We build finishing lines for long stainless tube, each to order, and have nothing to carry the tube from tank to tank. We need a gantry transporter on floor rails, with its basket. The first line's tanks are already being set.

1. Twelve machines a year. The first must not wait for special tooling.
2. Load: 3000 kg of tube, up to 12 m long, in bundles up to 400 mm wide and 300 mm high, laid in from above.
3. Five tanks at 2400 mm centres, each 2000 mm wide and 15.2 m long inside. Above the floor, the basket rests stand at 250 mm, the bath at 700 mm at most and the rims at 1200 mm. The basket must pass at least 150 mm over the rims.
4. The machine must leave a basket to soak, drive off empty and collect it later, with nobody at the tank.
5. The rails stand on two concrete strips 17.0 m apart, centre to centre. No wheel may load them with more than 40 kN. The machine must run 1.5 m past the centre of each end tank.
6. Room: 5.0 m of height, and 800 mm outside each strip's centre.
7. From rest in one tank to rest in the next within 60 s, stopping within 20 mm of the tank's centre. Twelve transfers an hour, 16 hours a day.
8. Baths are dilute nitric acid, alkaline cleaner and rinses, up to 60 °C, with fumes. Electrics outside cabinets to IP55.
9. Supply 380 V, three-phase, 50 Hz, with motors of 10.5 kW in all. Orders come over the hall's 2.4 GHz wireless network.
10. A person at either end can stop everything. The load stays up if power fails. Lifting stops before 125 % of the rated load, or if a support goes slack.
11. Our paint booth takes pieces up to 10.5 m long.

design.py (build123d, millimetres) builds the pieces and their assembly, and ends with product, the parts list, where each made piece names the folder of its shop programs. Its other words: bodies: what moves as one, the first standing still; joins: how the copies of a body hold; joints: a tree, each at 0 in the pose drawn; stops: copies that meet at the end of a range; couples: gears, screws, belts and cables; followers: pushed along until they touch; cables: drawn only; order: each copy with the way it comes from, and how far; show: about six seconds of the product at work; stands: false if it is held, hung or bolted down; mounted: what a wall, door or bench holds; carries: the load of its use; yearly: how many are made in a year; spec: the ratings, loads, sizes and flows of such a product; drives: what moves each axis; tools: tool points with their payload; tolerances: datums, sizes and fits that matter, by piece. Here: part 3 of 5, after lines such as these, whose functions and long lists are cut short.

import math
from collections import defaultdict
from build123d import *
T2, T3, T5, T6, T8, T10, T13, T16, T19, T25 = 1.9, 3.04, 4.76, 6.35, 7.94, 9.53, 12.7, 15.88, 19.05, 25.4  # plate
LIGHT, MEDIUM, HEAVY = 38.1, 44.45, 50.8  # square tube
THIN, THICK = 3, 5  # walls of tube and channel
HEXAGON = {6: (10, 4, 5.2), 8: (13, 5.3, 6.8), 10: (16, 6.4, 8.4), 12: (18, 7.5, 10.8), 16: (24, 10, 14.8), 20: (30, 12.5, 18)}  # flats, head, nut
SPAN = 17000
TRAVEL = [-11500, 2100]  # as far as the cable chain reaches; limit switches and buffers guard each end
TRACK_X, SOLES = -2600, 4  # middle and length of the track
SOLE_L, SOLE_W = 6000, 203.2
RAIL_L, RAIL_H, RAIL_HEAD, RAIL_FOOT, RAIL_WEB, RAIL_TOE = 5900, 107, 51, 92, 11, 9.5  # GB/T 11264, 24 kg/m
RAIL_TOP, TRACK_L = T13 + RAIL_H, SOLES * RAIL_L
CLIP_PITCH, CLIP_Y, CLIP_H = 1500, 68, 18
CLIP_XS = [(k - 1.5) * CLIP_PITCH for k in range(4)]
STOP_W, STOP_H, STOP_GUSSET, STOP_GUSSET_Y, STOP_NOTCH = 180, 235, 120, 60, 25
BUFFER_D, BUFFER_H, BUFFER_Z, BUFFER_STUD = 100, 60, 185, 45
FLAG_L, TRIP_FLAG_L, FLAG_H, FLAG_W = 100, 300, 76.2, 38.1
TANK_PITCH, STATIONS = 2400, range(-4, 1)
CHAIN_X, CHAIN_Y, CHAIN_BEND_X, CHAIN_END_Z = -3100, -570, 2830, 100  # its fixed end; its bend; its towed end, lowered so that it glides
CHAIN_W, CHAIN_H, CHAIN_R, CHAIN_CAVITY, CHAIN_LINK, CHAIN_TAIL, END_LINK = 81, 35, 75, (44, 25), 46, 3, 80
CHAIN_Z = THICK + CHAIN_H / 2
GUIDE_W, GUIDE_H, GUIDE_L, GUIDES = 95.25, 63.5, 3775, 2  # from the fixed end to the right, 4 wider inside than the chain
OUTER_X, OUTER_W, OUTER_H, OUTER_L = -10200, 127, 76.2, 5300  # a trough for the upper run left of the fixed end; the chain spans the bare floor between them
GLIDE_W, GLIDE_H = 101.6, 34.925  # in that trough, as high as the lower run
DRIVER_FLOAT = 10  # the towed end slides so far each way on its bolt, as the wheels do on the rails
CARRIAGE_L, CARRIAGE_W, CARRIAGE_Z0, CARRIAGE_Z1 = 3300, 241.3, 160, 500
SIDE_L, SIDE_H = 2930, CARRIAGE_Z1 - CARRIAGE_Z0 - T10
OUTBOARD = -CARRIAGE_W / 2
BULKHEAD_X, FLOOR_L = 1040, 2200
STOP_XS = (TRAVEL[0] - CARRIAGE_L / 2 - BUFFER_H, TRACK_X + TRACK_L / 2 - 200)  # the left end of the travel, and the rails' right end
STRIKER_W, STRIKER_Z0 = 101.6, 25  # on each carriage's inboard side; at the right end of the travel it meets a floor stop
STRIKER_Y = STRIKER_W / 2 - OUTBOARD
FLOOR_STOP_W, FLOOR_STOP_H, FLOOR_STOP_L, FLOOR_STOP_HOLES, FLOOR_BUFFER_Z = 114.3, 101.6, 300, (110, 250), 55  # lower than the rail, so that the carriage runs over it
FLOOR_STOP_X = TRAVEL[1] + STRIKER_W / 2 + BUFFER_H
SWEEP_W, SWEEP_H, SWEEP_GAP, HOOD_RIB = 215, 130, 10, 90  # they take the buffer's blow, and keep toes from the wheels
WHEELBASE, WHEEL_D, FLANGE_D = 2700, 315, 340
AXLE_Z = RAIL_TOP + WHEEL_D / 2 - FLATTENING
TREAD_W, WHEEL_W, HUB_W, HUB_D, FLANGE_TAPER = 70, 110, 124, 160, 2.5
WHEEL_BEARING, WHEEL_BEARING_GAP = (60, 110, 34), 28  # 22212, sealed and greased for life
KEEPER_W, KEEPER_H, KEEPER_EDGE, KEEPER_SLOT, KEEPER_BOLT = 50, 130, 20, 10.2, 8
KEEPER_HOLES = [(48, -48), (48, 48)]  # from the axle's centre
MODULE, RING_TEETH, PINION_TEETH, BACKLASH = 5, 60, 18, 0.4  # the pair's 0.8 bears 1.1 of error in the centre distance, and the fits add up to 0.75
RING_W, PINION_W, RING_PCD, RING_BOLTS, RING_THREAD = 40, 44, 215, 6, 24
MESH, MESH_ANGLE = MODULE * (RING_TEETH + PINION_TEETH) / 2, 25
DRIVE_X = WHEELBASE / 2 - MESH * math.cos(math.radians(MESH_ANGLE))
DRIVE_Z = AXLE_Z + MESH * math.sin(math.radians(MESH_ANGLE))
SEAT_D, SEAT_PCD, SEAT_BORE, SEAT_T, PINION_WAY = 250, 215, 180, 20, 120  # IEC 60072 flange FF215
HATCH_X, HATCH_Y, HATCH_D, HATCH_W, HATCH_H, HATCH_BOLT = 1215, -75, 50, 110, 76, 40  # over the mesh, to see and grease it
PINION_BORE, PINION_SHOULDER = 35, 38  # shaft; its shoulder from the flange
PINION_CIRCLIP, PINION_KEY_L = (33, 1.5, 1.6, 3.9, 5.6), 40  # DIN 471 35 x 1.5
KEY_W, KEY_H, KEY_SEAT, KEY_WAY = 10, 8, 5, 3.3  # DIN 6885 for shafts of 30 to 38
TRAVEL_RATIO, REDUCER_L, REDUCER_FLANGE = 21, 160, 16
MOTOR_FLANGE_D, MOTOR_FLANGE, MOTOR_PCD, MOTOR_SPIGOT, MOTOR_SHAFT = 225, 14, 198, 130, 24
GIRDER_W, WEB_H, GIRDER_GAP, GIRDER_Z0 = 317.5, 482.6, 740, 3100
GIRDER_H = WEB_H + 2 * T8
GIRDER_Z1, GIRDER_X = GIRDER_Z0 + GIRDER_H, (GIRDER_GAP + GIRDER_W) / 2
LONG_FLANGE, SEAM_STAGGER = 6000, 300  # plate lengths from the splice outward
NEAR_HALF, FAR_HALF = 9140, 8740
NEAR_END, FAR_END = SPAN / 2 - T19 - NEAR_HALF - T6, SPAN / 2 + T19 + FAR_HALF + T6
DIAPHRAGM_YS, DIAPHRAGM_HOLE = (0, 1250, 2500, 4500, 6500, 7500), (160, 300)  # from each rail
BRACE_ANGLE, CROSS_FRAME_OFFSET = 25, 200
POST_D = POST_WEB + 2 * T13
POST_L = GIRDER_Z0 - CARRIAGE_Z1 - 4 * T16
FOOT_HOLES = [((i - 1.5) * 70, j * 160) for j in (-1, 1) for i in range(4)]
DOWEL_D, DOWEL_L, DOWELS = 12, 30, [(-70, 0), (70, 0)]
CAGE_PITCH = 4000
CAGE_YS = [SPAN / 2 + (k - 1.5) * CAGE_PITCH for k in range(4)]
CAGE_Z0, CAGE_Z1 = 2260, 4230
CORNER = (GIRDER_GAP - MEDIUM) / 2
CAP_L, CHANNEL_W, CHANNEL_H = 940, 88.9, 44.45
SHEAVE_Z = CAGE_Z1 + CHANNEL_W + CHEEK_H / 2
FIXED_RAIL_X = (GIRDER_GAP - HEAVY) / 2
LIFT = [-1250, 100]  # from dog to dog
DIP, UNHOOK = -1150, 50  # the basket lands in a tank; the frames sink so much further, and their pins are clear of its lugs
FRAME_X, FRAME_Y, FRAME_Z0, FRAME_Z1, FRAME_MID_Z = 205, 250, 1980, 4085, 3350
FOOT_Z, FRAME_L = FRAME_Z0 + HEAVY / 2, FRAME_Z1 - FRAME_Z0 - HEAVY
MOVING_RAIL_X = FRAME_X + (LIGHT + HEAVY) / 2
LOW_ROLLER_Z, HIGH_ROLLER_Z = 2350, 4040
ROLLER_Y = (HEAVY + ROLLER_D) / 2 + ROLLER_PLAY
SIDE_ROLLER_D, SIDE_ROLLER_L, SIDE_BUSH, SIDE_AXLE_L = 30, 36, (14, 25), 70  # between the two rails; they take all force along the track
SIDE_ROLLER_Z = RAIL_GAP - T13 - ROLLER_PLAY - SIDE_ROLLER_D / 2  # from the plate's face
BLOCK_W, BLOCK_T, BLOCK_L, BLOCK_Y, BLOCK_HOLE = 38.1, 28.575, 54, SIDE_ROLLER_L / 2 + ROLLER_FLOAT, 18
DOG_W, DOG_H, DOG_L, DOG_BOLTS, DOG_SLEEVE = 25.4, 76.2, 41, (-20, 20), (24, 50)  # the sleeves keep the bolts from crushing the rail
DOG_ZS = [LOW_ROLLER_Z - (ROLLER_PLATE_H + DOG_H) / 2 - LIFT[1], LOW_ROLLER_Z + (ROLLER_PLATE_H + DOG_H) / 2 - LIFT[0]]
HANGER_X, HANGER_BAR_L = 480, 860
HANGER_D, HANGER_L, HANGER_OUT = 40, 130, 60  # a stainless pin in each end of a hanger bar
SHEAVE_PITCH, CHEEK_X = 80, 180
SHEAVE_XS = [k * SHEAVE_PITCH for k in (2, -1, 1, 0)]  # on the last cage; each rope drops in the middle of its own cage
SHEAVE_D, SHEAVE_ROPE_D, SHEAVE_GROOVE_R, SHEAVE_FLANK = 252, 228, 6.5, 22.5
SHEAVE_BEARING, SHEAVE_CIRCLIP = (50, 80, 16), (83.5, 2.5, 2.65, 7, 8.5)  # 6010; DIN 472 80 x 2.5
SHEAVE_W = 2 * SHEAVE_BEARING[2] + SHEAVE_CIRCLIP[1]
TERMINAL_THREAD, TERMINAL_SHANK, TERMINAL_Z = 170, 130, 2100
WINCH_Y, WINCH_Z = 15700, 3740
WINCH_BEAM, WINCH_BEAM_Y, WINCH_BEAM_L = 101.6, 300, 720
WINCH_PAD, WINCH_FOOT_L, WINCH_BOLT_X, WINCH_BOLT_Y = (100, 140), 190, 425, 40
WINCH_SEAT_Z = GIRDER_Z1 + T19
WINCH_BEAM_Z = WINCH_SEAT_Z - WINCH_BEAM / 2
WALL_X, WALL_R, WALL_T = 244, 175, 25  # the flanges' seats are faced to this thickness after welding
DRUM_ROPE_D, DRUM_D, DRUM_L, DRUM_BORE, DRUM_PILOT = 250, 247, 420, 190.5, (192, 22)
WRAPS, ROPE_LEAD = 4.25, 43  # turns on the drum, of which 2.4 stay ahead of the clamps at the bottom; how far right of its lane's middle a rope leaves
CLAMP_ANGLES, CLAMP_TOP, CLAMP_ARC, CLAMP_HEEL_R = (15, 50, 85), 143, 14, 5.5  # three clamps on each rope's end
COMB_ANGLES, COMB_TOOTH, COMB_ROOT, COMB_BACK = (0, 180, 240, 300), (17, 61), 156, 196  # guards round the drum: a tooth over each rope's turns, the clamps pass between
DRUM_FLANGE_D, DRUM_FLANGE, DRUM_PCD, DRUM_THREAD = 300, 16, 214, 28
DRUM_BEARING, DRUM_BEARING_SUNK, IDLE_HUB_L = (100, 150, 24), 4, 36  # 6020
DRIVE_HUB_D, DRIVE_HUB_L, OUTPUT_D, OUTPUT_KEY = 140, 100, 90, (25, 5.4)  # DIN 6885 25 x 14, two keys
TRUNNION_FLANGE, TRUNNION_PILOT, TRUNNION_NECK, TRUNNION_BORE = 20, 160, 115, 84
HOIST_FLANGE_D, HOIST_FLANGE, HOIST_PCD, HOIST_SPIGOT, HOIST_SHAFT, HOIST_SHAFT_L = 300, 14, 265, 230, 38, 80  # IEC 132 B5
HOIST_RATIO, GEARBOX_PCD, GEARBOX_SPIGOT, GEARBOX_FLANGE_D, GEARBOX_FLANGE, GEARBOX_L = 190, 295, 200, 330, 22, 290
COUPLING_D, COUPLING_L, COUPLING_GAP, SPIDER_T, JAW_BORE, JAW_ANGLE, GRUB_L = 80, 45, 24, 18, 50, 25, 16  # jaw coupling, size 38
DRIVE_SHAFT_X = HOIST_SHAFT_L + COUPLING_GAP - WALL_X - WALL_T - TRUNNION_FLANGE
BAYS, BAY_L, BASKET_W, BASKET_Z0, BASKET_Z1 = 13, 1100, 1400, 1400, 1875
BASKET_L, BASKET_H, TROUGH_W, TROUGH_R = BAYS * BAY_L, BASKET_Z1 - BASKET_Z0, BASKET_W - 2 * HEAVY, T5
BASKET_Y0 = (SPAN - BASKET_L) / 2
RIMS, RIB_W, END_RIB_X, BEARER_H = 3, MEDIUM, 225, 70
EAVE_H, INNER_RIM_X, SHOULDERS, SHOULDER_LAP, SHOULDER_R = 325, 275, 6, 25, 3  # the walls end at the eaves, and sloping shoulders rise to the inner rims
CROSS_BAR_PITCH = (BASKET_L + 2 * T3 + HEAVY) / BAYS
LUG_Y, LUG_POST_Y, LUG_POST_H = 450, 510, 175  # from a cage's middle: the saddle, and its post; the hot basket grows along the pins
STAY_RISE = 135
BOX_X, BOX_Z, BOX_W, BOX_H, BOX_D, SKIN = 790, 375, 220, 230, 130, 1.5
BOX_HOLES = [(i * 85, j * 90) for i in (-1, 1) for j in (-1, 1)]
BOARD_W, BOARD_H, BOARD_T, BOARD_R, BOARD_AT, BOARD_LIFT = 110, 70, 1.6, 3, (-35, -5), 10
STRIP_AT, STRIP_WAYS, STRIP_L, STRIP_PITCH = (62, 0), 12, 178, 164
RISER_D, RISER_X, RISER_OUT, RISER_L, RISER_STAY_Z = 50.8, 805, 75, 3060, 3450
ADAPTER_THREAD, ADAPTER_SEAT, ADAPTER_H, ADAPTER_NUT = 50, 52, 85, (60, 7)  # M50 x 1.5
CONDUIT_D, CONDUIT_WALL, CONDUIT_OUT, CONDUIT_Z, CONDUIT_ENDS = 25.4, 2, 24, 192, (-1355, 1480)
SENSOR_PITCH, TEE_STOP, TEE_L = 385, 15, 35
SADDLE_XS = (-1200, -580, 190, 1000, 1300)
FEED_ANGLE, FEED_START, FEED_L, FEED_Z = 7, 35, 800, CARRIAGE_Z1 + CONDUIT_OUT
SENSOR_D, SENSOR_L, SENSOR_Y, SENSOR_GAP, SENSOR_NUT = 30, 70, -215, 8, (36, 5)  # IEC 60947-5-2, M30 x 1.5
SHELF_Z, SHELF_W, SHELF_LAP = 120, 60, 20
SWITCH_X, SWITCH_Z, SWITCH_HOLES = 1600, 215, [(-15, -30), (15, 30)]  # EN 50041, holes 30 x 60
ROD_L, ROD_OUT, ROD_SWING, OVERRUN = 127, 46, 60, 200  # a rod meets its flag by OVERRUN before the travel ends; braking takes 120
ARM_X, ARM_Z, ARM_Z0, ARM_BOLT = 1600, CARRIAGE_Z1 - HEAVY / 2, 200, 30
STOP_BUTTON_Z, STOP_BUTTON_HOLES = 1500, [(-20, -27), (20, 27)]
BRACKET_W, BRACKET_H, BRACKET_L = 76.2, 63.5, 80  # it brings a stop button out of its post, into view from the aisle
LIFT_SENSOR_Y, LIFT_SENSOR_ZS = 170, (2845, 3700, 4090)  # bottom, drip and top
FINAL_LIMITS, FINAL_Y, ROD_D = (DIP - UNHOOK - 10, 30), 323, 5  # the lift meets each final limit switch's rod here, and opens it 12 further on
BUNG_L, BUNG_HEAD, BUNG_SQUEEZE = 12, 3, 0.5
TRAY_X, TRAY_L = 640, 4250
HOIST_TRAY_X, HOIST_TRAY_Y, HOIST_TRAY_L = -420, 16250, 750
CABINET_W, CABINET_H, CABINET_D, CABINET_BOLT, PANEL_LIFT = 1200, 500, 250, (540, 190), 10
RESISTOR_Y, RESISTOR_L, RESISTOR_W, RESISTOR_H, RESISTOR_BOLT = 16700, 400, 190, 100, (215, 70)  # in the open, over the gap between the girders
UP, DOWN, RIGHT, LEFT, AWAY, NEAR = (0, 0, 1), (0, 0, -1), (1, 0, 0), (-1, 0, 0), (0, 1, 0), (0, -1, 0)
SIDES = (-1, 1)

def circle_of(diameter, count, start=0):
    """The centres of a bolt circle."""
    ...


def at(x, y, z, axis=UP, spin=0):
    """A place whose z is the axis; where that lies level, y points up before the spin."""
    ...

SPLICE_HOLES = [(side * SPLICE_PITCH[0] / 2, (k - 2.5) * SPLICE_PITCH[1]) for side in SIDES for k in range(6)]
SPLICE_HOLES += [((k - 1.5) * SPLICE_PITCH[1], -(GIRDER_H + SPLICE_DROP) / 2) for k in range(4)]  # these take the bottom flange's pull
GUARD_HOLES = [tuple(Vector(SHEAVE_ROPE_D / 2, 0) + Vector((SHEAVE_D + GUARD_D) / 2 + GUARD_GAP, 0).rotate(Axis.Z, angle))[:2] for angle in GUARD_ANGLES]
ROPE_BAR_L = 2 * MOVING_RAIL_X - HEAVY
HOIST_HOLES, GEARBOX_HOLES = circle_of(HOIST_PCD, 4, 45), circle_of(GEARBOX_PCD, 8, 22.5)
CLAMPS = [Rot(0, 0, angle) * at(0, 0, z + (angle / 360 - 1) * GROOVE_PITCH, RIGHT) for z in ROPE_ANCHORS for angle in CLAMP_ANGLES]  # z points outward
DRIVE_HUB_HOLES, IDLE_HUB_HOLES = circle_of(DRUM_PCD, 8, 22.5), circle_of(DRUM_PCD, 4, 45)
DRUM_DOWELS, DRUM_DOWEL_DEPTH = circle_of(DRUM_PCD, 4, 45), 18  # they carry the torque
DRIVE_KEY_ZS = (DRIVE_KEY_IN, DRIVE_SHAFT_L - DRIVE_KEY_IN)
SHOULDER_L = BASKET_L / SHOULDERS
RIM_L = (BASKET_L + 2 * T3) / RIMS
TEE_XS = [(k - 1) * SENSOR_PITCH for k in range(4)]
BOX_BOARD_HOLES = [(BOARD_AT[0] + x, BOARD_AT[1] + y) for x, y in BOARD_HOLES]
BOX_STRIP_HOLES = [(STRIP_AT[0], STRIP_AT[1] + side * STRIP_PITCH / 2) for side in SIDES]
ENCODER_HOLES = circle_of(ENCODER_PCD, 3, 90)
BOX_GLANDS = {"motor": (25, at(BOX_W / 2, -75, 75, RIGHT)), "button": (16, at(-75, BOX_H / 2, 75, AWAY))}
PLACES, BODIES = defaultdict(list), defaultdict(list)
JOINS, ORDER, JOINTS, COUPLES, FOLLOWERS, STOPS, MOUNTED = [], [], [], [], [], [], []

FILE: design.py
class Stage:
    """A sub-assembly, built in its own frame; the stage without a name is the building site."""

    def __init__(self, name=None, frame=Location(), body="portal"):
        self.name, self.frame, self.body, self.steps = name, frame, body, [] if name else ORDER

    def point(self, x, y, z):
        return [round(v, 3) for v in (self.frame * Pos(x, y, z)).position]

    def way(self, direction):
        return [round(b - a, 3) for a, b in zip(self.point(0, 0, 0), self.point(*direction))]

    def copy(self, piece, place, body=None):
        PLACES[piece].append(self.frame * place)
        name = f"{piece}-{len(PLACES[piece])}"
        BODIES[body or self.body].append(name)
        return name

    def step(self, names, way, travel):
        self.steps.append({"put": names, "from": self.way(way), "travel": travel})
        return names

    def each(self, piece, places, way, travel, body=None, **joins):
        """Copies that go in at one step, each joined to all that the joins list."""
        names = self.step([self.copy(piece, place, body) for place in places], way, travel)
        for kind, others in joins.items():
            JOINS.extend([name, other, kind] for name in names for other in others)
        return names

    def one(self, piece, place, way, travel, body=None, **joins):
        return self.each(piece, [place], way, travel, body, **joins)[0]

    def led(self, piece, place, *moves, body=None):
        """A copy that comes round a corner: the moves lead from its place outward, in its own axes."""
        name, turn = self.copy(piece, place, body), Location((0, 0, 0), place.orientation)
        self.steps.append({"put": [name], "path": [self.way((turn * Pos(*move)).position) for move in moves]})

    def unit(self, parts, way, travel):
        """The parts of a bought unit, as (piece, place, body)."""
        return self.step([self.copy(*part) for part in parts], way, travel)

    def take(self, group, way, travel):
        ORDER.append({"group": group.name, "steps": group.steps})
        self.step(["@" + group.name], way, travel)

    def hinge(self, name, on, centre, axis, **more):
        JOINTS.append({"name": name, "type": "hinge", "on": on, "moves": name, "at": self.point(*centre), "axis": self.way(axis), **more})

    def bolted(self, size, length, grip, centres, way, nut="Nut"):
        """Through bolts whose heads bear at the centres and look along way, and their nuts."""
        back = tuple(-v for v in way)
        self.each(f"Bolt M{size}x{length}", [at(*c, way) for c in centres], way, length + 5)
        self.each(f"{nut} M{size}", [at(*(Vector(c) + Vector(back) * grip), back) for c in centres], back, length - grip + 5)


def weld(firsts, seconds):
    JOINS.extend([a, b, "weld"] for a in firsts for b in seconds)


def lay_buffer(site, end, x, y, z):
    """Its stud passes through a stop's plate at the left (-1) or right end."""
    out, inward = (end, 0, 0), (-end, 0, 0)
    buffer = site.unit([("Buffer plate", at(x, y, z, inward)), ("Buffer", at(x, y, z, inward))], inward, 50)[1]
    site.one("Nut M16", at(x + end * T19, y, z, out), out, 30)
    return buffer


def lay_track():
    """Both rails on grouted and anchored sole plates, their end stops, and the flags."""
    site, rails, buffers = Stage(body="track"), [], []
    start = TRACK_X - SOLES * SOLE_L / 2
    for y, striker_y in ((0, STRIKER_Y), (SPAN, SPAN - STRIKER_Y)):
        soles = [site.one("Sole plate", at(start + k * SOLE_L, y, T13 / 2, RIGHT), UP, 50) for k in range(SOLES)]
        lengths = []
        for k in range(SOLES):
            lengths.append(site.one("Rail", at(TRACK_X - TRACK_L / 2 + k * RAIL_L, y, T13, RIGHT), UP, 120, weld=lengths[-1:]))
        rails.append(lengths)
        clips = [(start + (k + 0.5) * SOLE_L + x, y + side * CLIP_Y, side) for k in range(SOLES) for x in CLIP_XS for side in SIDES]
        for side in SIDES:
            site.each("Rail clip", [at(x, cy, T13, UP, 90 - 90 * s) for x, cy, s in clips if s == side], (0, side, 0), 60)
        site.each("Bolt M12x30", [at(x, cy, T13 + CLIP_H) for x, cy, _ in clips], UP, 120)
        for end, x, sole, rail in zip(SIDES, STOP_XS, (soles[0], soles[-1]), (lengths[0], lengths[-1])):
            stop = site.one("Stop plate", at(x, y, T13, (end, 0, 0)), UP, RAIL_H + 20, weld=[sole, rail])
            site.each("Stop gusset", [at(x + end * T19, y + side * STOP_GUSSET_Y + end * T13 / 2, T13, (0, -end, 0)) for side in SIDES], UP, STOP_H + 20, weld=[sole, stop])
        floor_stop = site.one("Floor stop", at(FLOOR_STOP_X + T19, striker_y, 0, RIGHT), UP, 120)
        site.one("Floor stop face", at(FLOOR_STOP_X, striker_y, FLOOR_STOP_H / 2, RIGHT), LEFT, 20, weld=[floor_stop])
        left, _ = [lay_buffer(site, end, x, y, BUFFER_Z) for end, x in zip(SIDES, STOP_XS)]
        buffers.append((left, lay_buffer(site, 1, FLOOR_STOP_X, striker_y, FLOOR_BUFFER_Z)))
        MOUNTED.extend([*soles, floor_stop])
    flag = lambda x, y, length: at(x - length / 2, y - FLAG_W / 2, FLAG_H / 2, RIGHT, -90)
    both = lambda y: {"near": y, "far": SPAN - y}
    MOUNTED.extend(site.each("Flag", [flag(k * TANK_PITCH, y, FLAG_L) for y in both(SENSOR_Y).values() for k in STATIONS], UP, 100))
    trip_xs = [limit + end * (SWITCH_X + TRIP_FLAG_L / 2 - OVERRUN) for end, limit in zip(SIDES, TRAVEL)]
    trips = {end: site.each("Trip flag", [flag(x, y, TRIP_FLAG_L) for x in trip_xs], UP, 100) for end, y in both(OUTBOARD - T10 - ROD_OUT).items()}
    MOUNTED.extend(trips["near"] + trips["far"])
    JOINTS.append({"name": "travel", "type": "slide", "on": "track", "moves": "portal", "at": [0, 0, RAIL_TOP], "axis": RIGHT, "range": TRAVEL, "lifts_off": True})  # it stands on flanged wheels
    return rails, buffers, trips


def lay_chain():
    """The cable chain in its guide."""
    site, centre = Stage(body="track"), (CHAIN_BEND_X, CHAIN_Y, CHAIN_Z + CHAIN_R)
    guides = [site.one("Chain guide", at(CHAIN_X + k * GUIDE_L, CHAIN_Y, 0, RIGHT), UP, 100) for k in range(GUIDES)]
    outer = site.one("Outer guide", at(OUTER_X, CHAIN_Y, 0, RIGHT), UP, 100)
    site.one("Glide bar", at(OUTER_X, CHAIN_Y, THICK + GLIDE_H, RIGHT, 180), UP, 100, weld=[outer])  # tacked at its ends, once the trough is anchored
    anchor, _, driver = site.unit([("Chain anchor", at(CHAIN_X - END_LINK / 2, CHAIN_Y, CHAIN_Z)), ("Chain bend", at(*centre), "chain bend"),
                              ("Chain driver", at(ARM_X, CHAIN_Y, CHAIN_END_Z), "chain float")], UP, 100)
    MOUNTED.extend([*guides, outer, anchor])
    JOINTS.append({"name": "chain bend", "type": "slide", "on": "track", "moves": "chain bend", "at": list(centre), "axis": RIGHT, "range": [limit / 2 for limit in TRAVEL], "lifts_off": True})
    COUPLES.append({"follows": "chain bend", "drive": "travel", "ratio": 0.5, "cable": True})
    JOINTS.append({"name": "chain float", "type": "slide", "on": "portal", "moves": "chain float", "at": [ARM_X, CHAIN_Y, ARM_Z0 + ARM_BOLT], "axis": AWAY, "range": [-DRIVER_FLOAT, DRIVER_FLOAT]})
    STOPS.extend({"joint": "chain float", "at": side * DRIVER_FLOAT, "between": [driver, "Tow leg-1"]} for side in SIDES)


def bearing(stage, kind, place, way, travel, turning, housing):
    """A bearing whose outer ring is pressed into the piece that turns."""
    inner, outer = stage.unit([(f"{kind} inner ring", place, "portal"), (f"{kind} outer ring", place, turning)], way, travel)
    JOINS.append([outer, housing, "press"])
    return inner

def lay_wheel(carriage, name, end, rails):
    """A wheel on its fixed axle; the one at the +x end carries the gear ring."""
    stage, x = Stage(name, carriage.frame * at(end * WHEELBASE / 2, 0, AXLE_Z, NEAR, 180 - MESH_ANGLE), name), end * WHEELBASE / 2
    wheel, gear = stage.one("Wheel", at(0, 0, 0), UP, 10), None
    for side in SIDES:
        out, inward = (0, 0, side), (0, 0, -side)
        if side > 0:
            stage.one("Wheel spacer", at(0, 0, -WHEEL_BEARING_GAP / 2), UP, 90, "portal")
        stage.one("Wheel circlip", at(0, 0, side * WHEEL_BEARING_GAP / 2, inward), out, 50, snap=[wheel])
        bearing(stage, "Wheel bearing", at(0, 0, side * WHEEL_BEARING_GAP / 2, out), out, 50, name, wheel)
        stage.one("Wheel seal", at(0, 0, side * (HUB_W / 2 - 1), inward), out, 15, press=[wheel])
        stage.one("Seal sleeve", at(0, 0, side * (WHEEL_BEARING_GAP / 2 + WHEEL_BEARING[2]), out), out, 20, "portal")
    if end > 0:
        gear = stage.one("Gear ring", at(0, 0, WHEEL_W / 2), UP, 50)
        stage.each("Bolt M12x60", [at(u, v, WHEEL_W / 2 + RING_W) for u, v in circle_of(RING_PCD, RING_BOLTS)], UP, 65)
    carriage.take(stage, DOWN, 320)
    keeper = at(x, OUTBOARD, AXLE_Z, NEAR, 90 - 90 * end)
    carriage.one("Wheel axle", keeper, NEAR, 260)
    carriage.one("Keeper", keeper, (end, 0, 0), 20)
    carriage.each(f"Bolt M{KEEPER_BOLT}x20", [keeper * Pos(u, v, T10) for u, v in KEEPER_HOLES], NEAR, 25)
    carriage.hinge(name, "portal", (x, 0, AXLE_Z), NEAR)
    under = rails[int((stage.frame.position.X - TRACK_X + TRACK_L / 2) // RAIL_L)]
    COUPLES.append({"follows": name, "drive": "travel", "between": [wheel, under], "friction": True})
    return gear


def lay_travel_drive(carriage, end, gear):
    """Brake motor, planetary reducer and pinion; it returns the motor's fixed and moving part."""
    pinion_body, rotor_body, wheel_body = f"{end} pinion", f"{end} rotor", f"{end} driven wheel"
    flange = at(DRIVE_X, OUTBOARD - SEAT_T, DRIVE_Z, NEAR)
    stage, phase, tip = Stage(f"{end} drive", carriage.frame * flange), Rot(0, 0, 180 / PINION_TEETH - MESH_ANGLE), -PINION_SHOULDER - PINION_W
    _, output, sun = stage.unit([("Reducer case", at(0, 0, 0)), ("Reducer output", phase, pinion_body), ("Reducer input", at(0, 0, 0), rotor_body)], UP, 10)
    radial = tuple((phase * Pos(1, 0, 0)).position)
    stage.one("Key 10x8x40", phase * at(PINION_BORE / 2 - KEY_SEAT, 0, tip + PINION_W / 2, RIGHT, 90), radial, 10, pinion_body, press=[output])
    pinion = stage.one("Pinion", phase * Pos(0, 0, tip), DOWN, 55, pinion_body)
    stage.one("Pinion circlip", phase * Pos(0, 0, tip - PINION_CIRCLIP[1]), DOWN, 10, pinion_body, snap=[output])
    face = at(0, 0, REDUCER_L)
    _, stator, _, _, rotor = stage.unit([("Motor frame", face), ("Motor stator", face), ("Motor brake", face), ("Motor brake cap", face), ("Motor rotor", face, rotor_body)], UP, 55)
    stage.each("Screw M10x30", [at(u, v, REDUCER_L + MOTOR_FLANGE) for u, v in circle_of(MOTOR_PCD, 4, 45)], UP, 35)
    carriage.take(stage, NEAR, 100)
    for u, v in circle_of(SEAT_PCD, 4, 45):
        carriage.led("Bolt M12x35", flange * Pos(u, v, REDUCER_FLANGE), (0, 0, 40), (u / 2, v / 2, 0))
    stage.hinge(pinion_body, "portal", (0, 0, 0), UP)
    stage.hinge(rotor_body, "portal", (0, 0, REDUCER_L), UP)
    COUPLES.append({"follows": pinion_body, "drive": wheel_body, "ratio": -RING_TEETH / PINION_TEETH, "between": [pinion, gear]})
    COUPLES.append({"follows": rotor_body, "drive": pinion_body, "ratio": TRAVEL_RATIO, "between": [sun, output], "unit": True})
    return [stator, rotor]


FEED = at(RISER_X, OUTBOARD - RISER_OUT, FEED_Z, UP, -FEED_ANGLE)  # the supply conduit leaves the riser along its x


def weld_fittings(stage, end, side_at, hoods):
    """Switch pads, sensor shelves and conduit saddles; the near carriage has the tow arm too."""
    for side, hood in zip(SIDES, hoods):
        stage.one("Switch pad", at(side * SWITCH_X, OUTBOARD, SWITCH_Z, NEAR), NEAR, 20, weld=[hood])
    stage.each("Sensor shelf", [at(x, OUTBOARD, SHELF_Z, LEFT) for x in TEE_XS[:3]], NEAR, 20, weld=[side_at(0)])
    for x in SADDLE_XS:
        stage.one("Conduit saddle", at(x, OUTBOARD, CONDUIT_Z, LEFT), NEAR, 20, weld=[side_at(x)])
    if end == "near":
        arm = stage.one("Tow arm", at(ARM_X, OUTBOARD, ARM_Z, NEAR, 90), NEAR, 50, weld=[hoods[1]])
        stage.one("Tow leg", at(ARM_X, CHAIN_Y, ARM_Z0, UP, -90), NEAR, 60, weld=[arm])
        stage.one("Conduit saddle", FEED * at((ARM_X - RISER_X) / math.cos(math.radians(FEED_ANGLE)), 0, -CONDUIT_OUT, LEFT, 90), UP, 20, weld=[arm])


def lay_carriage(site, end, frame, rails):
    """A welded box with two wheels and a drive; the far one is the near one turned round. It returns what meets the left and right buffers, its pads and its motor."""
    stage, mid = Stage(f"{end} carriage", frame), CARRIAGE_Z0 + SIDE_H / 2
    outer = stage.one("Outer side", at(0, OUTBOARD + T10, mid, NEAR), UP, 10)
    idle = stage.one("Idle side", at(0, OUTBOARD + T10, mid, NEAR), LEFT, 20, weld=[outer])
    side_at = lambda x: outer if x > -BULKHEAD_X else idle
    for x in (-WHEELBASE / 2, WHEELBASE / 2):
        stage.one("Axle boss", at(x, OUTBOARD + T10, AXLE_Z, NEAR), AWAY, 20, weld=[side_at(x)])
    stage.one("Drive seat", at(DRIVE_X, OUTBOARD, DRIVE_Z, NEAR), NEAR, 20, weld=[outer])
    floor = stage.one("Carriage floor", at(0, 0, CARRIAGE_Z0), AWAY, 20, weld=[outer, idle])
    heads = [stage.one("Bulkhead", at(side * x, 0, mid + T10 / 2, (side, 0, 0)), UP, 340, weld=[side_at(side * x), floor]) for x in (GIRDER_X, BULKHEAD_X) for side in SIDES]
    inner = stage.one("Inner side", at(0, -OUTBOARD, mid, NEAR), AWAY, 20, weld=[floor, *heads])
    stage.each("Axle boss", [at(side * WHEELBASE / 2, -OUTBOARD - T10, AXLE_Z, AWAY) for side in SIDES], NEAR, 20, weld=[inner])
    top = stage.one("Carriage top", at(-CARRIAGE_L / 2, 0, CARRIAGE_Z1 - T10 / 2, RIGHT), UP, 20, weld=[outer, idle, inner])
    hoods = [stage.one("Wheel hood", at(side * SIDE_L / 2, 0, CARRIAGE_Z0, UP, 90 - 90 * side), (side, 0, 0), 220, weld=[side_at(side * SIDE_L / 2), inner, top]) for side in SIDES]
    for side, hood in zip(SIDES, hoods):
        wall = CARRIAGE_L / 2 - T5
        sweep = stage.one("Rail sweep", at(side * wall, 0, RAIL_TOP + SWEEP_GAP + SWEEP_H / 2, (-side, 0, 0)), DOWN, SWEEP_H, weld=[hood])
        stage.one("Hood rib", at(side * (wall - T10 - HOOD_RIB / 2), 0, BUFFER_Z), DOWN, 80, weld=[hood, sweep])
    pads = stage.each("Foot plate", [at(side * GIRDER_X, 0, CARRIAGE_Z1) for side in SIDES], UP, 20, weld=[top])
    striker = stage.one("Striker", at(0, STRIKER_Y, STRIKER_Z0), AWAY, 20, weld=[inner])
    for z, out in ((STRIKER_Z0, DOWN), (CARRIAGE_Z1 - T10, UP)):
        stage.one("Striker cap", at(0, STRIKER_Y, z, out), out, 10, weld=[striker])
    weld_fittings(stage, end, side_at, hoods)
    lay_wheel(stage, f"{end} idle wheel", -1, rails)
    motor = lay_travel_drive(stage, end, lay_wheel(stage, f"{end} driven wheel", 1, rails))
    stage.one("Hatch", at(HATCH_X, HATCH_Y, CARRIAGE_Z1), UP, 20)
    stage.each("Bolt M8x20", [at(HATCH_X + side * HATCH_BOLT, HATCH_Y, CARRIAGE_Z1 + T5) for side in SIDES], UP, 25)
    site.take(stage, UP, 450)
    return (hoods[end == "far"], striker), pads, motor


BUTTON_X = GIRDER_X + T10 / 2 + BRACKET_H


def lay_leg(leg, end, pads):
    """Two welded H posts, bolted and dowelled to the carriage; it returns their cap plates."""
    caps, z0 = [], CARRIAGE_Z1 + 2 * T16
    for side, pad in zip(SIDES, pads):
        stage, x = Stage(f"{end} post {side:+}", leg.frame), side * GIRDER_X
        web = stage.one("Post web", at(x, 0, z0, UP, -90), UP, 10)
        flanges = [stage.one("Post flange", at(x, face * (POST_D - T13) / 2, z0), (0, face, 0), 20, weld=[web]) for face in SIDES]
        foot = stage.one("Foot plate", at(x, 0, z0 - T16), DOWN, 20, weld=[web, *flanges])
        caps.append(stage.one("Cap plate", at(x, 0, z0 + POST_L), UP, 20, weld=[web, *flanges]))
        if side > 0:
            stage.one("Button bracket", at(BUTTON_X, 0, STOP_BUTTON_Z - BRACKET_L / 2, UP, 90), RIGHT, 110, weld=[web])
        leg.take(stage, UP, 50)
        for face in SIDES:
            leg.bolted(20, 55, 2 * T16, [(x + u, v, z0) for u, v in FOOT_HOLES if v * face > 0], UP)
        leg.each("Dowel", [at(x + u, v, z0 - DOWEL_L) for u, v in DOWELS], UP, 35, press=[pad, foot])
    return caps


def lay_box(half, side):
    """Half of one girder box: bottom flange, diaphragms and webs first, top flange last."""
    end, way, x, mid = "Near" if half < 0 else "Far", (0, half, 0), side * GIRDER_X, GIRDER_Z0 + GIRDER_H / 2
    stage, rail = Stage(f"{end.lower()} box {side:+}"), SPAN / 2 * (1 + half)
    along = lambda distance: SPAN / 2 + half * (T19 + distance)

    def flanges(z, **joins):
        first = stage.one("Long flange", at(x, along(0), z, way), UP, 20, weld=joins.get("long", []))
        return first, stage.one(f"{end} flange", at(x, along(LONG_FLANGE), z, way), UP, 20, weld=[first, *joins.get("short", [])])

    bottom, longs, shorts = flanges(GIRDER_Z0 + T8 / 2), [], []
    diaphragms = [(d, stage.one("Diaphragm", at(x, rail - half * d, mid, way), UP, 20, weld=[bottom[SPAN / 2 - T19 - d > LONG_FLANGE]])) for d in DIAPHRAGM_YS]
    outer = [name for d, name in diaphragms if SPAN / 2 - T19 - d > LONG_FLANGE - SEAM_STAGGER]
    for face in SIDES:
        web_x, out = x + face * (GIRDER_W - T6) / 2, (face, 0, 0)
        longs.append(stage.one("Long web", at(web_x, along(0), mid, way, 90), out, 20, weld=[bottom[0], *(name for _, name in diaphragms if name not in outer)]))
        shorts.append(stage.one(f"{end} web", at(web_x, along(LONG_FLANGE - SEAM_STAGGER), mid, way, 90), out, 20, weld=[longs[-1], bottom[1], *outer]))
    top = flanges(GIRDER_Z1 - T8 / 2, long=longs, short=shorts)
    cap = stage.one("End cap", at(x, along(NEAR_HALF if half < 0 else FAR_HALF), mid, way), way, 20, weld=[bottom[1], top[1], *shorts])
    stage.one("Splice plate", at(x, SPAN / 2, mid, way), (0, -half, 0), 20, weld=[bottom[0], top[0], *longs])
    pad = stage.one("Cap plate", at(x, rail, GIRDER_Z0 - T16), DOWN, 20, weld=[bottom[1]])
    if half > 0:
        stage.each("Winch pad", [at(side * WINCH_BOLT_X, WINCH_Y + face * WINCH_BEAM_Y, GIRDER_Z1) for face in SIDES], UP, 20, weld=[top[1]])
    if side > 0:
        for k in range(2):
            stage.one("Cable tray", at(TRAY_X, along(1 + k * TRAY_L), GIRDER_Z1, way), UP, 50, weld=[top[k]])
    elif half > 0:
        stage.one("Hoist tray", at(HOIST_TRAY_X, HOIST_TRAY_Y, GIRDER_Z1, way), UP, 50, weld=[top[1]])
    if side == -half:
        stage.one("Riser stay", at(side * (GIRDER_X + GIRDER_W / 2), rail + half * (RISER_OUT - OUTBOARD), RISER_STAY_Z, UP, 90 - 90 * side), (side, 0, 0), 20, weld=[shorts[side > 0]])
    web_at = lambda y: (longs if abs(y - SPAN / 2) - T19 < LONG_FLANGE - SEAM_STAGGER else shorts)[side < 0]
    return stage, web_at, cap, pad


def roller_seat(side, moving):
    """The plate of a roller pair: low on a fixed rail, or high on a moving one."""
    if moving:
        return at(side * (MOVING_RAIL_X + HEAVY / 2), 0, HIGH_ROLLER_Z, (side, 0, 0))
    return at(side * (FIXED_RAIL_X - HEAVY / 2), 0, LOW_ROLLER_Z, (-side, 0, 0))


# The lower and the upper final limit switch lie on a cage's upright, with their rods in the way of the flag on top of the sliding frame
FINAL_PADS = [at(GIRDER_GAP / 2 - MEDIUM, FINAL_Y, edge + limit + side * ROD_D / 2, LEFT, 90) for side, edge, limit in zip(SIDES, (FRAME_Z1 - LIGHT, FRAME_Z1), FINAL_LIMITS)]


def lay_cage(number, y):
    """The fixed guide; it returns its stage, its uprights on each side, and the two plates that the dogs meet."""
    stage, reach, rings = Stage(f"cage {number}", Pos(0, y, 0)), GIRDER_GAP / 2 - MEDIUM, (CAGE_Z0 + MEDIUM / 2, CAGE_Z1 - MEDIUM / 2)
    posts, blocks = {(i, j): stage.one("Cage upright", at(i * CORNER, j * CORNER, CAGE_Z0), UP, 10) for i in SIDES for j in SIDES}, []
    for (i, j), post in posts.items():
        stage.one("Cage foot", at(i * CORNER, j * CORNER, CAGE_Z0, DOWN), DOWN, 10, weld=[post])
    for side in SIDES:
        out, face = (side, 0, 0), (0, side, 0)
        ties = stage.each("Cage tie", [at(side * CORNER, -reach, z, AWAY) for z in rings], out, 50, weld=[posts[side, j] for j in SIDES])
        rail = stage.one("Fixed rail", at(side * FIXED_RAIL_X, 0, CAGE_Z0 + MEDIUM), out, 60, weld=ties)
        blocks.append(stage.one("Roller plate", roller_seat(side, False), (-side, 0, 0), 20, weld=[rail]))
        stage.each("Cage tie", [at(-reach, side * CORNER, z, RIGHT) for z in (rings[0], GIRDER_Z0 + MEDIUM / 2)], face, 50, weld=[posts[i, side] for i in SIDES])
    caps = [stage.one("Cage cap", at(-CAP_L / 2, j * (GIRDER_GAP / 2 - CHANNEL_H), CAGE_Z1 + CHANNEL_W / 2, RIGHT, -90 * j), UP, 20, weld=[posts[i, j] for i in SIDES]) for j in SIDES]
    stage.each("Cheek", [at(x, 0, SHEAVE_Z, RIGHT) for x in (-CHEEK_X - T13, CHEEK_X)], UP, 20, weld=caps)
    if number == len(CAGE_YS):
        stage.each("Lift sensor arm", [at(-reach + T8, GIRDER_GAP / 2, z, LEFT) for z in LIFT_SENSOR_ZS], RIGHT, 20, weld=[posts[-1, 1]])
        stage.each("Switch pad", FINAL_PADS, LEFT, 20, weld=[posts[1, 1]])
    return stage, posts, blocks


def lay_bridge(site):
    """Two halves, each of two boxes with their ties and cages, bolted together at mid-span."""
    bridge, blocks, pads, mid = Stage("bridge"), [], {}, GIRDER_Z0 + GIRDER_H / 2
    slope, tie_zs = math.radians(BRACE_ANGLE), (GIRDER_Z0 + HEAVY / 2, GIRDER_Z1 - HEAVY / 2)
    tie = lambda y, z: at(-GIRDER_GAP / 2, y, z, RIGHT)
    brace = lambda y, rise: Location(Plane((-GIRDER_GAP / 2, y, mid - rise * GIRDER_GAP / 2 * math.tan(slope)),
                                           x_dir=(-math.sin(slope), 0, rise * math.cos(slope)), z_dir=(math.cos(slope), 0, rise * math.sin(slope))))
    for half, end in zip(SIDES, (NEAR_END, FAR_END)):
        stage, between = Stage(f"bridge half {half:+}"), []
        box, web_at, left_cap, pads[half, -1] = lay_box(half, -1)
        stage.take(box, UP, 10)
        fittings = [("Girder tie", tie(end - half * HEAVY / 2, z)) for z in tie_zs]
        fittings += [("Girder brace", brace(end - half * LIGHT * depth, rise)) for depth, rise in ((0.5, 1), (1.5, -1))]
        for y in (y + CAGE_PITCH / 2 + CROSS_FRAME_OFFSET for y in CAGE_YS[:-1]):
            if (y - SPAN / 2) * half > 0:
                fittings += [("Girder tie", tie(y, tie_zs[1])), ("Girder brace", brace(y, -1))]
        if half > 0:
            fittings += [("Resistor bar", tie(RESISTOR_Y + side * RESISTOR_BOLT[1], GIRDER_Z1 - T13 / 2)) for side in SIDES]
        for piece, place in fittings:
            between.append((stage.one(piece, place, RIGHT, 20, weld=[web_at(place.position.Y)]), place.position.Y))
        for number, y in enumerate(CAGE_YS, 1):
            if (y - SPAN / 2) * half > 0:
                cage, posts, pair = lay_cage(number, y)
                stage.take(cage, RIGHT, 120)
                JOINS.extend([posts[-1, j], web_at(y + j * CORNER), "weld"] for j in SIDES)
                between += [(posts[1, j], y + j * CORNER) for j in SIDES]
                blocks.append(pair)
        box, web_at, right_cap, pads[half, 1] = lay_box(half, 1)
        stage.take(box, RIGHT, 200)
        JOINS.extend([name, web_at(y), "weld"] for name, y in between)
        if half > 0:
            stage.each("Cabinet bar", [at(0, FAR_END, mid + side * CABINET_BOLT[1], AWAY) for side in SIDES], AWAY, 20, weld=[left_cap, right_cap])
        bridge.take(stage, (0, half, 0), 50)
    bridge.bolted(20, 65, 2 * T19, [(side * GIRDER_X + u, SPAN / 2 - T19, mid + v) for side in SIDES for u, v in SPLICE_HOLES], NEAR)
    site.take(bridge, UP, 900)
    return blocks, pads


def lay_rollers(cage, seat, carrier):
    """Three rollers on one plate: one on the other rail's face, and one on each of its sides."""
    face, axis, name = seat * Pos(0, 0, T13), tuple(Plane(seat).z_dir), f"side roller {len(PLACES['Side roller']) + 1}"
    stage, along = Stage(name, cage.frame * face, carrier), lambda length: at(-length / 2, 0, SIDE_ROLLER_Z, RIGHT)
    roller = stage.one("Side roller", along(SIDE_ROLLER_L), RIGHT, 10, name)
    stage.one("Side bush", along(SIDE_BUSH[1]), RIGHT, SIDE_ROLLER_L, name, press=[roller])
    axle = stage.one("Side axle", along(SIDE_AXLE_L), RIGHT, SIDE_AXLE_L)
    for j in SIDES:
        stage.one("Roller block", at(j * BLOCK_Y, 0, BLOCK_T / 2, (j, 0, 0)), (j, 0, 0), 25, press=[axle])
    cage.take(stage, NEAR, 170)
    stage.hinge(name, carrier, (0, 0, SIDE_ROLLER_Z), RIGHT)
    for pin in [face * Pos(j * ROLLER_Y, 0, 0) for j in SIDES]:
        name = f"roller {len(PLACES['Roller']) + 1}"
        cage.one("Roller", pin, (0, math.copysign(1, pin.position.Y), 0), 60, name)
        cage.hinge(name, carrier, tuple(pin.position), axis)
        cage.one("Roller pin", pin, axis, 200, carrier)
        cage.one("Locknut M12", pin * at(0, 0, -T13, DOWN), tuple(-v for v in axis), 20, carrier)


def lay_sliding_frame(site, number, y, blocks):
    """A frame that rises into its cage from below, with its twelve rollers, four dogs and the rope's terminal."""
    stage, z0 = Stage(f"sliding frame {number}", Pos(0, y, 0), "lift"), FRAME_Z0 + HEAVY
    cross = stage.each("Foot cross bar", [at(HEAVY / 2 - HANGER_X, j * FRAME_Y, FOOT_Z, RIGHT) for j in SIDES], UP, 10)
    sides = stage.each("Foot side bar", [at(i * MOVING_RAIL_X, HEAVY / 2 - FRAME_Y, FOOT_Z, AWAY) for i in SIDES], UP, 60, weld=cross)
    stage.one("Rope bar", at(-ROPE_BAR_L / 2, 0, FOOT_Z, RIGHT), UP, 60, weld=sides)
    posts = {(i, j): stage.one("Frame upright", at(i * FRAME_X, j * FRAME_Y, z0), UP, 20, weld=[cross[j > 0]]) for i in SIDES for j in SIDES}
    levels = (FRAME_MID_Z, FRAME_Z1 - LIGHT / 2)
    for side, foot in zip(SIDES, sides):
        out = (side, 0, 0)
        bar = stage.one("Hanger bar", at(side * HANGER_X, -HANGER_BAR_L / 2, FOOT_Z, AWAY), out, 20, weld=cross)
        for j in SIDES:
            end = at(side * HANGER_X, j * HANGER_BAR_L / 2, FOOT_Z, (0, j, 0))
            pin = stage.one("Hanger pin", end * Pos(0, 0, HANGER_OUT), (0, j, 0), HANGER_L)
            stage.one("Hanger cap", end, (0, j, 0), HANGER_OUT + 5, weld=[bar, pin])
        stage.each("Frame cross tie", [at(LIGHT / 2 - FRAME_X, side * FRAME_Y, z, RIGHT) for z in levels], (0, side, 0), 50, weld=[posts[i, side] for i in SIDES])
        ties = stage.each("Frame side tie", [at(side * FRAME_X, LIGHT / 2 - FRAME_Y, z, AWAY) for z in levels], out, 50, weld=[posts[side, j] for j in SIDES])
        rail = stage.one("Moving rail", at(side * MOVING_RAIL_X, 0, z0, UP, 90 - 90 * side), out, 60, weld=[foot, *ties])
        stage.one("Roller plate", roller_seat(side, True), out, 20, weld=[rail])
        stage.one("Rail cap", at(side * MOVING_RAIL_X, 0, FRAME_Z1), UP, 10, weld=[rail])
        for j in SIDES:
            stage.one("Upright cap", at(side * FRAME_X, j * FRAME_Y, FRAME_Z1), UP, 10, weld=[posts[side, j]])
        if number == len(CAGE_YS):
            stage.one("Lift flag", at(side * MOVING_RAIL_X, LIFT_SENSOR_Y, FRAME_Z1 - LIGHT), out, 20, weld=[ties[1]])
    site.take(stage, DOWN, FRAME_Z1 - CAGE_Z0 + 20)
    cage = Stage(frame=stage.frame)
    for side, block in zip(SIDES, blocks):
        face, inward = MOVING_RAIL_X + HEAVY / 2, (-side, 0, 0)
        dogs = cage.each("Dog", [at(side * face, 0, z, (side, 0, 0)) for z in DOG_ZS], NEAR, 60, "lift")
        seats = [at(side * (face - THIN), 0, z + shift, inward) for z in DOG_ZS for shift in DOG_BOLTS]
        cage.each("Dog sleeve", seats, inward, 150, "lift")
        cage.each("Bolt M12x70", [seat * Pos(0, 0, DOG_SLEEVE[1]) for seat in seats], inward, 150, "lift")
        STOPS.extend({"joint": "lift", "at": limit, "between": [dog, block]} for dog, limit in zip(dogs, reversed(LIFT)))
    for side in SIDES:
        lay_rollers(cage, roller_seat(side, False), "portal")
        lay_rollers(cage, roller_seat(side, True), "lift")
    cage.one("Rope nut", at(0, 0, z0), UP, 20, "lift")
    cage.one("Rope terminal", at(0, 0, TERMINAL_Z), UP, TERMINAL_THREAD, "lift")
    for k in range(2):
        cage.one("Rope nut", at(0, 0, FRAME_Z0 - k * HEXAGON[20][2], DOWN), DOWN, 60, "lift")


def lay_sheaves(site, number, y):
    """The last cage turns all four ropes; each other cage turns only its own."""
    head = Stage(frame=at(0, y + SHEAVE_ROPE_D / 2, SHEAVE_Z, RIGHT, 180))
    above, xs = NEAR, sorted(SHEAVE_XS) if number == len(CAGE_YS) else [0]  # up, in the axle's frame
    for k, x in enumerate(xs, 1):
        name = f"sheave {number}.{k}"
        stage = Stage(name, head.frame * Pos(0, 0, x), name)
        sheave = stage.one("Sheave", at(0, 0, 0), UP, 10)
        stage.one("Sheave circlip", at(0, 0, -SHEAVE_CIRCLIP[1] / 2), UP, 25, snap=[sheave])
        for side in SIDES:
            if side > 0:
                stage.one("Sheave ring", at(0, 0, -SHEAVE_CIRCLIP[1] / 2), UP, 25, "portal")
            bearing(stage, "Sheave bearing", at(0, 0, side * SHEAVE_CIRCLIP[1] / 2, (0, 0, side)), (0, 0, side), 20, name, sheave)
        site.take(stage, UP, 250)
        head.hinge(name, "portal", (0, 0, x), UP)
    if len(xs) == 1:
        head.each("Long spacer", [at(0, 0, side * SHEAVE_W / 2, (0, 0, side)) for side in SIDES], above, 170)
    else:
        head.one("End spacer", at(0, 0, xs[0] - SHEAVE_W / 2, DOWN), above, 170)
        head.each("Sheave spacer", [at(0, 0, x + SHEAVE_W / 2) for x in xs[:-1]], above, 170)
        head.one("Sheave ring", at(0, 0, xs[-1] + SHEAVE_W / 2), above, 170)
    keeper = at(0, 0, CHEEK_X + T13)
    head.one("Sheave axle", keeper, UP, 2 * CHEEK_X + 50)
    head.one("Keeper", keeper, RIGHT, 20)
    head.each(f"Bolt M{KEEPER_BOLT}x20", [keeper * Pos(u, v, T10) for u, v in KEEPER_HOLES], UP, 25)
    site.each("Rope guard", [at(-CHEEK_X, y + u, SHEAVE_Z + v, RIGHT) for u, v in GUARD_HOLES], UP, 120)
    for side in SIDES:
        site.each("Bolt M8x25", [at(side * (CHEEK_X + T13), y + u, SHEAVE_Z + v, (side, 0, 0)) for u, v in GUARD_HOLES], (side, 0, 0), 30)


# The ropes leave the top of the drum at this angle from +y, on the tangent that they share with the last cage's sheaves
ROPE_RUN, ROPE_RISE = WINCH_Y - CAGE_YS[-1] - SHEAVE_ROPE_D / 2, SHEAVE_Z - WINCH_Z
LEAVING = math.degrees(math.atan2(ROPE_RISE, -ROPE_RUN) - math.acos((DRUM_ROPE_D - SHEAVE_ROPE_D) / 2 / math.hypot(ROPE_RUN, ROPE_RISE)))
WINCH_AXIS = at(0, WINCH_Y, WINCH_Z, RIGHT)
DRUM_SPIN = Rot(0, 0, LEAVING - 360 * WRAPS)


def lay_hub(stage, place, way):
    """A coupling's hub on its keyed shaft, and the grub screw on the key."""
    stage.one("Coupling", place, way, COUPLING_L + 5, "hoist rotor")
    stage.one("Grub screw", place * at(HOIST_SHAFT / 2 - KEY_SEAT + KEY_H + GRUB_L, 0, -COUPLING_L / 2, RIGHT), RIGHT, GRUB_L + 5, "hoist rotor")


def lay_winch(site):
    """Brake motor, drum and gearbox in line, on a welded frame, but for the motor."""
    frame, outside = Stage("winch", Pos(0, WINCH_Y, 0)), WALL_X + WALL_T
    beams = frame.each("Winch beam", [at(-WINCH_BEAM_L / 2, j * WINCH_BEAM_Y, WINCH_BEAM_Z, RIGHT) for j in SIDES], UP, 10)
    walls = [frame.one(piece, at(side * WALL_X, 0, WINCH_Z, (side, 0, 0)), UP, 120, weld=beams) for side, piece in zip(SIDES, ("Motor wall", "Gearbox wall"))]
    for angle in COMB_ANGLES:
        comb = at(0, 0, WINCH_Z, RIGHT, angle) * at(0, -T10 / 2, 0, AWAY, 90)
        frame.one("Drum guard", comb, tuple(Plane(comb).y_dir), 120, weld=walls)
    foot_x = WINCH_BOLT_X - (WINCH_FOOT_L - WINCH_PAD[0]) / 2
    for j, beam in zip(SIDES, beams):
        frame.each("Winch foot", [at(i * foot_x, j * WINCH_BEAM_Y, WINCH_SEAT_Z, UP, 90 - 90 * i) for i in SIDES], UP, 20, weld=[beam])

    drum, face = Stage("drum", WINCH_AXIS * DRUM_SPIN, "drum"), DRUM_L / 2 + DRUM_FLANGE
    barrel = drum.one("Drum", at(0, 0, 0), UP, 10)
    hub = drum.one("Drive hub", at(0, 0, face, DOWN), UP, DRIVE_HUB_L)
    drum.each("Screw M12x40", [at(u, v, face) for u, v in DRIVE_HUB_HOLES], UP, 45)
    drum.each("Dowel", [at(u, v, face - DOWEL_L) for u, v in DRUM_DOWELS], UP, 35, press=[hub, barrel])
    hub = drum.one("Idle hub", at(0, 0, -face), DOWN, IDLE_HUB_L)
    drum.each("Screw M12x40", [at(u, v, -face, DOWN) for u, v in IDLE_HUB_HOLES], DOWN, 45)
    inner = bearing(drum, "Drum bearing", at(0, 0, DRUM_BEARING_SUNK - face), DOWN, 35, "drum", hub)
    for place in CLAMPS:
        drum.led("Rope clamp", place, (0, 0, 40))
        drum.led("Bolt M12x45", place * Pos(0, 0, CLAMP_TOP), (0, 0, 50))
    frame.take(drum, UP, 350)

    line, rear = Stage(frame=WINCH_AXIS), at(0, 0, outside)
    line.steps = frame.steps
    _, output, sun = line.unit([("Gearbox case", rear), ("Gearbox output", rear * DRUM_SPIN, "drum"), ("Gearbox input", rear, "hoist rotor")], UP, 150)
    line.each("Bolt M16x45", [at(u, v, outside + GEARBOX_FLANGE) for u, v in GEARBOX_HOLES], UP, 50)
    _, collar = line.unit([("Encoder", rear * Pos(0, 0, GEARBOX_L)), ("Encoder hub", rear * Pos(0, 0, GEARBOX_L + 1), "hoist rotor")], UP, 30)
    JOINS.append([collar, sun, "clamp"])
    line.each("Screw M4x12", [at(u, v, outside + GEARBOX_L + 4) for u, v in ENCODER_HOLES], UP, 15)
    line.one("Trunnion", at(0, 0, -outside), DOWN, 80, press=[inner])
    shaft = Stage("drive shaft", WINCH_AXIS * Pos(0, 0, DRIVE_SHAFT_X), "hoist rotor")
    bar = shaft.one("Drive shaft", at(0, 0, 0), UP, 10)
    shaft.each("Key 10x8x50", [at(HOIST_SHAFT / 2 - KEY_SEAT, 0, z, RIGHT, 90) for z in DRIVE_KEY_ZS], RIGHT, 10, press=[bar])
    lay_hub(shaft, at(0, 0, 0, DOWN), DOWN)
    shaft.one("Coupling spider", at(0, 0, -COUPLING_GAP / 2), DOWN, COUPLING_GAP)
    line.take(shaft, DOWN, 470)
    line.each("Stud", [at(u, v, -WALL_X - 2 - 75, DOWN) for u, v in HOIST_HOLES], DOWN, 50)
    front = at(0, 0, -outside - TRUNNION_FLANGE, DOWN, 180)
    parts = [(piece, front) for piece in ("Hoist frame", "Hoist stator", "Hoist brake", "Hoist cowl")]
    motor = Stage("hoist motor", WINCH_AXIS)
    _, stator, _, _, rotor = motor.unit([*parts, ("Hoist rotor", front * Rot(0, 0, 180), "hoist rotor")], DOWN, 10)
    lay_hub(motor, at(0, 0, DRIVE_SHAFT_X - COUPLING_GAP), UP)
    line.take(motor, DOWN, 110)
    for u, v in HOIST_HOLES:
        line.led("Locknut M12", front * Pos(u, v, HOIST_FLANGE), (0, 0, 20), (u / 2, v / 2, 0))
    site.take(frame, UP, 200)
    site.each("Bolt M16x35", [at(i * WINCH_BOLT_X, WINCH_Y + j * WINCH_BEAM_Y + k * WINCH_BOLT_Y, WINCH_SEAT_Z + T19) for i in SIDES for j in SIDES for k in SIDES], UP, 40)
    line.hinge("drum", "portal", (0, 0, 0), UP)
    line.hinge("hoist rotor", "portal", (0, 0, 0), UP)
    COUPLES.append({"follows": "drum", "drive": "lift", "ratio": -360 / (math.pi * DRUM_ROPE_D), "cable": True})
    COUPLES.append({"follows": "hoist rotor", "drive": "drum", "ratio": HOIST_RATIO, "between": [sun, output], "unit": True})
    return [stator, rotor]


def lay_lugs(stage, x, y, j, seat):
    """A stayed post with a ledge on top, and under the ledge the saddle that a hanger pin lifts; j is its side of the cage at y."""
    out, along = (0, j, 0), lambda distance: y + j * distance
    post = stage.one("Lug post", at(x, along(LUG_POST_Y + HEAVY / 2), BASKET_Z1), UP, 20, weld=[seat])
    foot = Plane((x, along(LUG_POST_Y + HEAVY + STAY_RISE), BASKET_Z1), x_dir=(0, -j, -1), z_dir=(0, -j, 1))
    stage.one("Lug stay", Location(foot), (0, j, 1), 20, weld=[seat, post])
    ledge = stage.one("Lug ledge", at(x, along((LUG_Y + LUG_POST_Y + HEAVY) / 2), BASKET_Z1 + LUG_POST_H), UP, 20, weld=[post])
    return stage.one("Lug", at(x, along(LUG_Y), FOOT_Z, out), (0, -j, 0), 20, weld=[ledge])

def lay_basket(site):
    """Thirteen troughs, TIG welded end to end under sloping shoulders and a tube frame; it only hangs on the frames' sixteen pins."""
    stage, rim_z, troughs = Stage("basket", body="basket"), BASKET_Z1 - HEAVY / 2, []
    part = lambda row, y: row[min(max(int((y - BASKET_Y0) / BASKET_L * len(row)), 0), len(row) - 1)]
    under = lambda row, k, count: [name for n, name in enumerate(row) if k / count <= (n + 0.5) / len(row) < (k + 1) / count]
    bar_ys = [BASKET_Y0 - T3 - HEAVY / 2 + k * CROSS_BAR_PITCH for k in range(BAYS + 1)]
    for k in range(BAYS):
        troughs.append(stage.one("Trough", at(0, BASKET_Y0 + k * BAY_L, BASKET_Z0, AWAY), AWAY, 20, weld=troughs[-1:]))
    for k in range(1, BAYS):
        stage.one("Bearer", at(0, BASKET_Y0 + k * BAY_L - T10 / 2, BASKET_Z0 + T3, AWAY), UP, BASKET_H, weld=troughs[k - 1:k + 1])
    rims, inner, bars = defaultdict(list), defaultdict(list), {}
    for side in SIDES:
        out, shoulders = (side, 0, 0), []
        for k in range(SHOULDERS):
            place = at(side * (INNER_RIM_X + HEAVY / 2), BASKET_Y0 + (k + (side > 0)) * SHOULDER_L, BASKET_Z1 - HEAVY, (0, -side, 0))
            shoulders.append(stage.one("Shoulder", place, UP, 50, weld=under(troughs, k, SHOULDERS) + shoulders[-1:]))
        rib_ys = [BASKET_Y0 + k * BAY_L + T10 / 2 * ((k == 0) - (k == BAYS)) for k in range(BAYS + 1)]
        ribs = [stage.one("Rib", at(side * (TROUGH_W + RIB_W) / 2, y, BASKET_Z0), out, 60, weld=[part(troughs, y)]) for y in rib_ys]
        for k in range(RIMS):
            rims[side].append(stage.one("Side rim", at(side * (TROUGH_W + HEAVY) / 2, BASKET_Y0 - T3 + k * RIM_L, rim_z, AWAY), UP, 20, weld=under(ribs, k, RIMS) + rims[side][-1:]))
            inner[side].append(stage.one("Inner rim", at(side * INNER_RIM_X, BASKET_Y0 + k * BASKET_L / RIMS, rim_z, AWAY), UP, 20, weld=under(shoulders, k, RIMS) + inner[side][-1:]))
        for k, y in enumerate(bar_ys[1:-1], 1):
            bars[side, k] = stage.one("Basket cross bar", at(side * (INNER_RIM_X + HEAVY / 2), y, rim_z, out), UP, 60, weld=[part(rims[side], y), part(inner[side], y)])
    for end, k in zip(SIDES, (0, BAYS)):
        y, out = SPAN / 2 + end * BASKET_L / 2, (0, end, 0)
        wall = stage.one("Basket end", at(0, y, BASKET_Z0, out), out, 20, weld=[part(troughs, y), *(part(inner[side], y) for side in SIDES)])
        rim = stage.one("End rim", at(-BASKET_W / 2, bar_ys[k], rim_z, RIGHT), out, 20, weld=[wall, *(part(rims[side], y) for side in SIDES)])
        for side in SIDES:
            bars[side, k] = rim
            stage.one("Rim cap", at(side * BASKET_W / 2, bar_ys[k], rim_z, (side, 0, 0)), (side, 0, 0), 10, weld=[rim])
        stage.each("Rib", [at(side * END_RIB_X, y + end * (T3 + RIB_W / 2), BASKET_Z0, UP, 90) for side in SIDES], out, 60, weld=[wall, rim])
    lugs = []
    for y, side, j in ((y, side, j) for y in CAGE_YS for side in SIDES for j in SIDES):
        k = int((y + j * LUG_POST_Y - bar_ys[0]) // CROSS_BAR_PITCH)
        seat = stage.one("Lug seat", at(side * HANGER_X, bar_ys[k] + HEAVY / 2, rim_z, AWAY), UP, 60, weld=[bars[side, k], bars[side, k + 1]])
        lugs.append(lay_lugs(stage, side * HANGER_X, y, j, seat))
    ORDER.append({"group": stage.name, "steps": stage.steps})
    ORDER.append({"put": ["@" + stage.name], "path": [[0, 0, UNHOOK], [SENSOR_PITCH, 0, 0], [0, 0, -250]]})  # the way in which the frames leave it in a tank
    JOINTS.append({"name": "set down", "type": "slide", "on": "lift", "moves": "basket", "at": [0, SPAN / 2, FOOT_Z], "axis": UP, "range": [0, UNHOOK], "lifts_off": True, "holds_by": "load"})  # the tank's bed lifts it off
    STOPS.append({"joint": "set down", "at": 0, "between": [lugs[0], "Hanger pin-1"]})


BOX = at(BOX_X, OUTBOARD, BOX_Z, NEAR)
CABINET = at(0, FAR_END + T13, GIRDER_Z0 + GIRDER_H / 2, AWAY)
BUTTON = at(BUTTON_X, 0, STOP_BUTTON_Z, RIGHT)
ENDS = {"near": Location(), "far": at(0, SPAN, 0, UP, 180)}
LIFT_SENSOR_X = -MOVING_RAIL_X - HEAVY / 2 - SENSOR_GAP


def lay_gland(stage, size, place):
    out = tuple(Plane(place).z_dir)
    stage.one(f"Gland M{size}", place, out, 15)
    stage.one(f"Gland nut M{size}", place * at(0, 0, -SKIN, DOWN), tuple(-v for v in out), 10)


def lay_proximity_switch(stage, nose, near_face, thickness):
    """In a plate whose faces lie near_face and near_face + thickness behind its nose."""
    back = tuple(Plane(nose).z_dir)
    stage.one("Proximity switch", nose, back, near_face + thickness + 5)
    stage.one("Sensor nut", nose * Pos(0, 0, near_face + thickness), back, SENSOR_L - near_face)
    stage.one("Sensor nut", nose * Pos(0, 0, near_face - SENSOR_NUT[1]), tuple(-v for v in back), near_face + 2)


def lay_junction_box(end):
    """The box beside each travel motor, its riser, and the stop button on the post."""
    leg, box, floor = Stage(frame=ENDS[end]), Stage(frame=ENDS[end] * BOX), SKIN + T5
    case = box.one(f"{end.title()} box", at(0, 0, 0), UP, 50)
    box.one("Box panel", at(0, 0, SKIN), UP, BOX_D)
    box.each("Screw M6x16", [at(u, v, floor) for u, v in BOX_HOLES], UP, BOX_D)
    for size, place in BOX_GLANDS.values():
        lay_gland(box, size, place)
    foot = at(RISER_X, OUTBOARD - RISER_OUT, BOX_Z + BOX_H / 2, UP, -FEED_ANGLE)
    adapter = leg.one("Riser tee" if end == "near" else "Riser adapter", foot, UP, 15)
    leg.one("Riser nut", foot * at(0, 0, -SKIN, DOWN), DOWN, 15)
    box.one("Terminal strip", at(*STRIP_AT, floor), UP, BOX_D)
    box.each("Screw M4x10", [at(u, v, floor + 5.5) for u, v in BOX_STRIP_HOLES], UP, BOX_D)
    box.each("Board spacer", [at(u, v, floor) for u, v in BOX_BOARD_HOLES], UP, BOX_D)
    box.one("Sensor board", at(*BOARD_AT, floor + BOARD_LIFT), UP, BOX_D)
    box.each("Screw M3x16", [at(u, v, floor + BOARD_LIFT + BOARD_T) for u, v in BOX_BOARD_HOLES], UP, BOX_D)
    box.unit([(f"{end.title()} box door", at(0, 0, 0)), (f"{end.title()} box lock", at(BOX_W / 2 - 35, 0, BOX_D))], UP, 30)
    riser = leg.one("Riser", foot * Pos(0, 0, ADAPTER_SEAT), UP, RISER_L, glue=[adapter])
    leg.one(f"{end.title()} riser bung", Pos(foot.position) * Pos(0, 0, ADAPTER_SEAT + RISER_L), UP, BUNG_L + 5, press=[riser])
    leg.one("Button base", BUTTON, RIGHT, 110)
    leg.each("Screw M4x10", [BUTTON * Pos(u, v, 2.5) for u, v in STOP_BUTTON_HOLES], RIGHT, 110)
    leg.unit([("Button lid", BUTTON), ("Button", BUTTON)], RIGHT, 90)
    return case, adapter
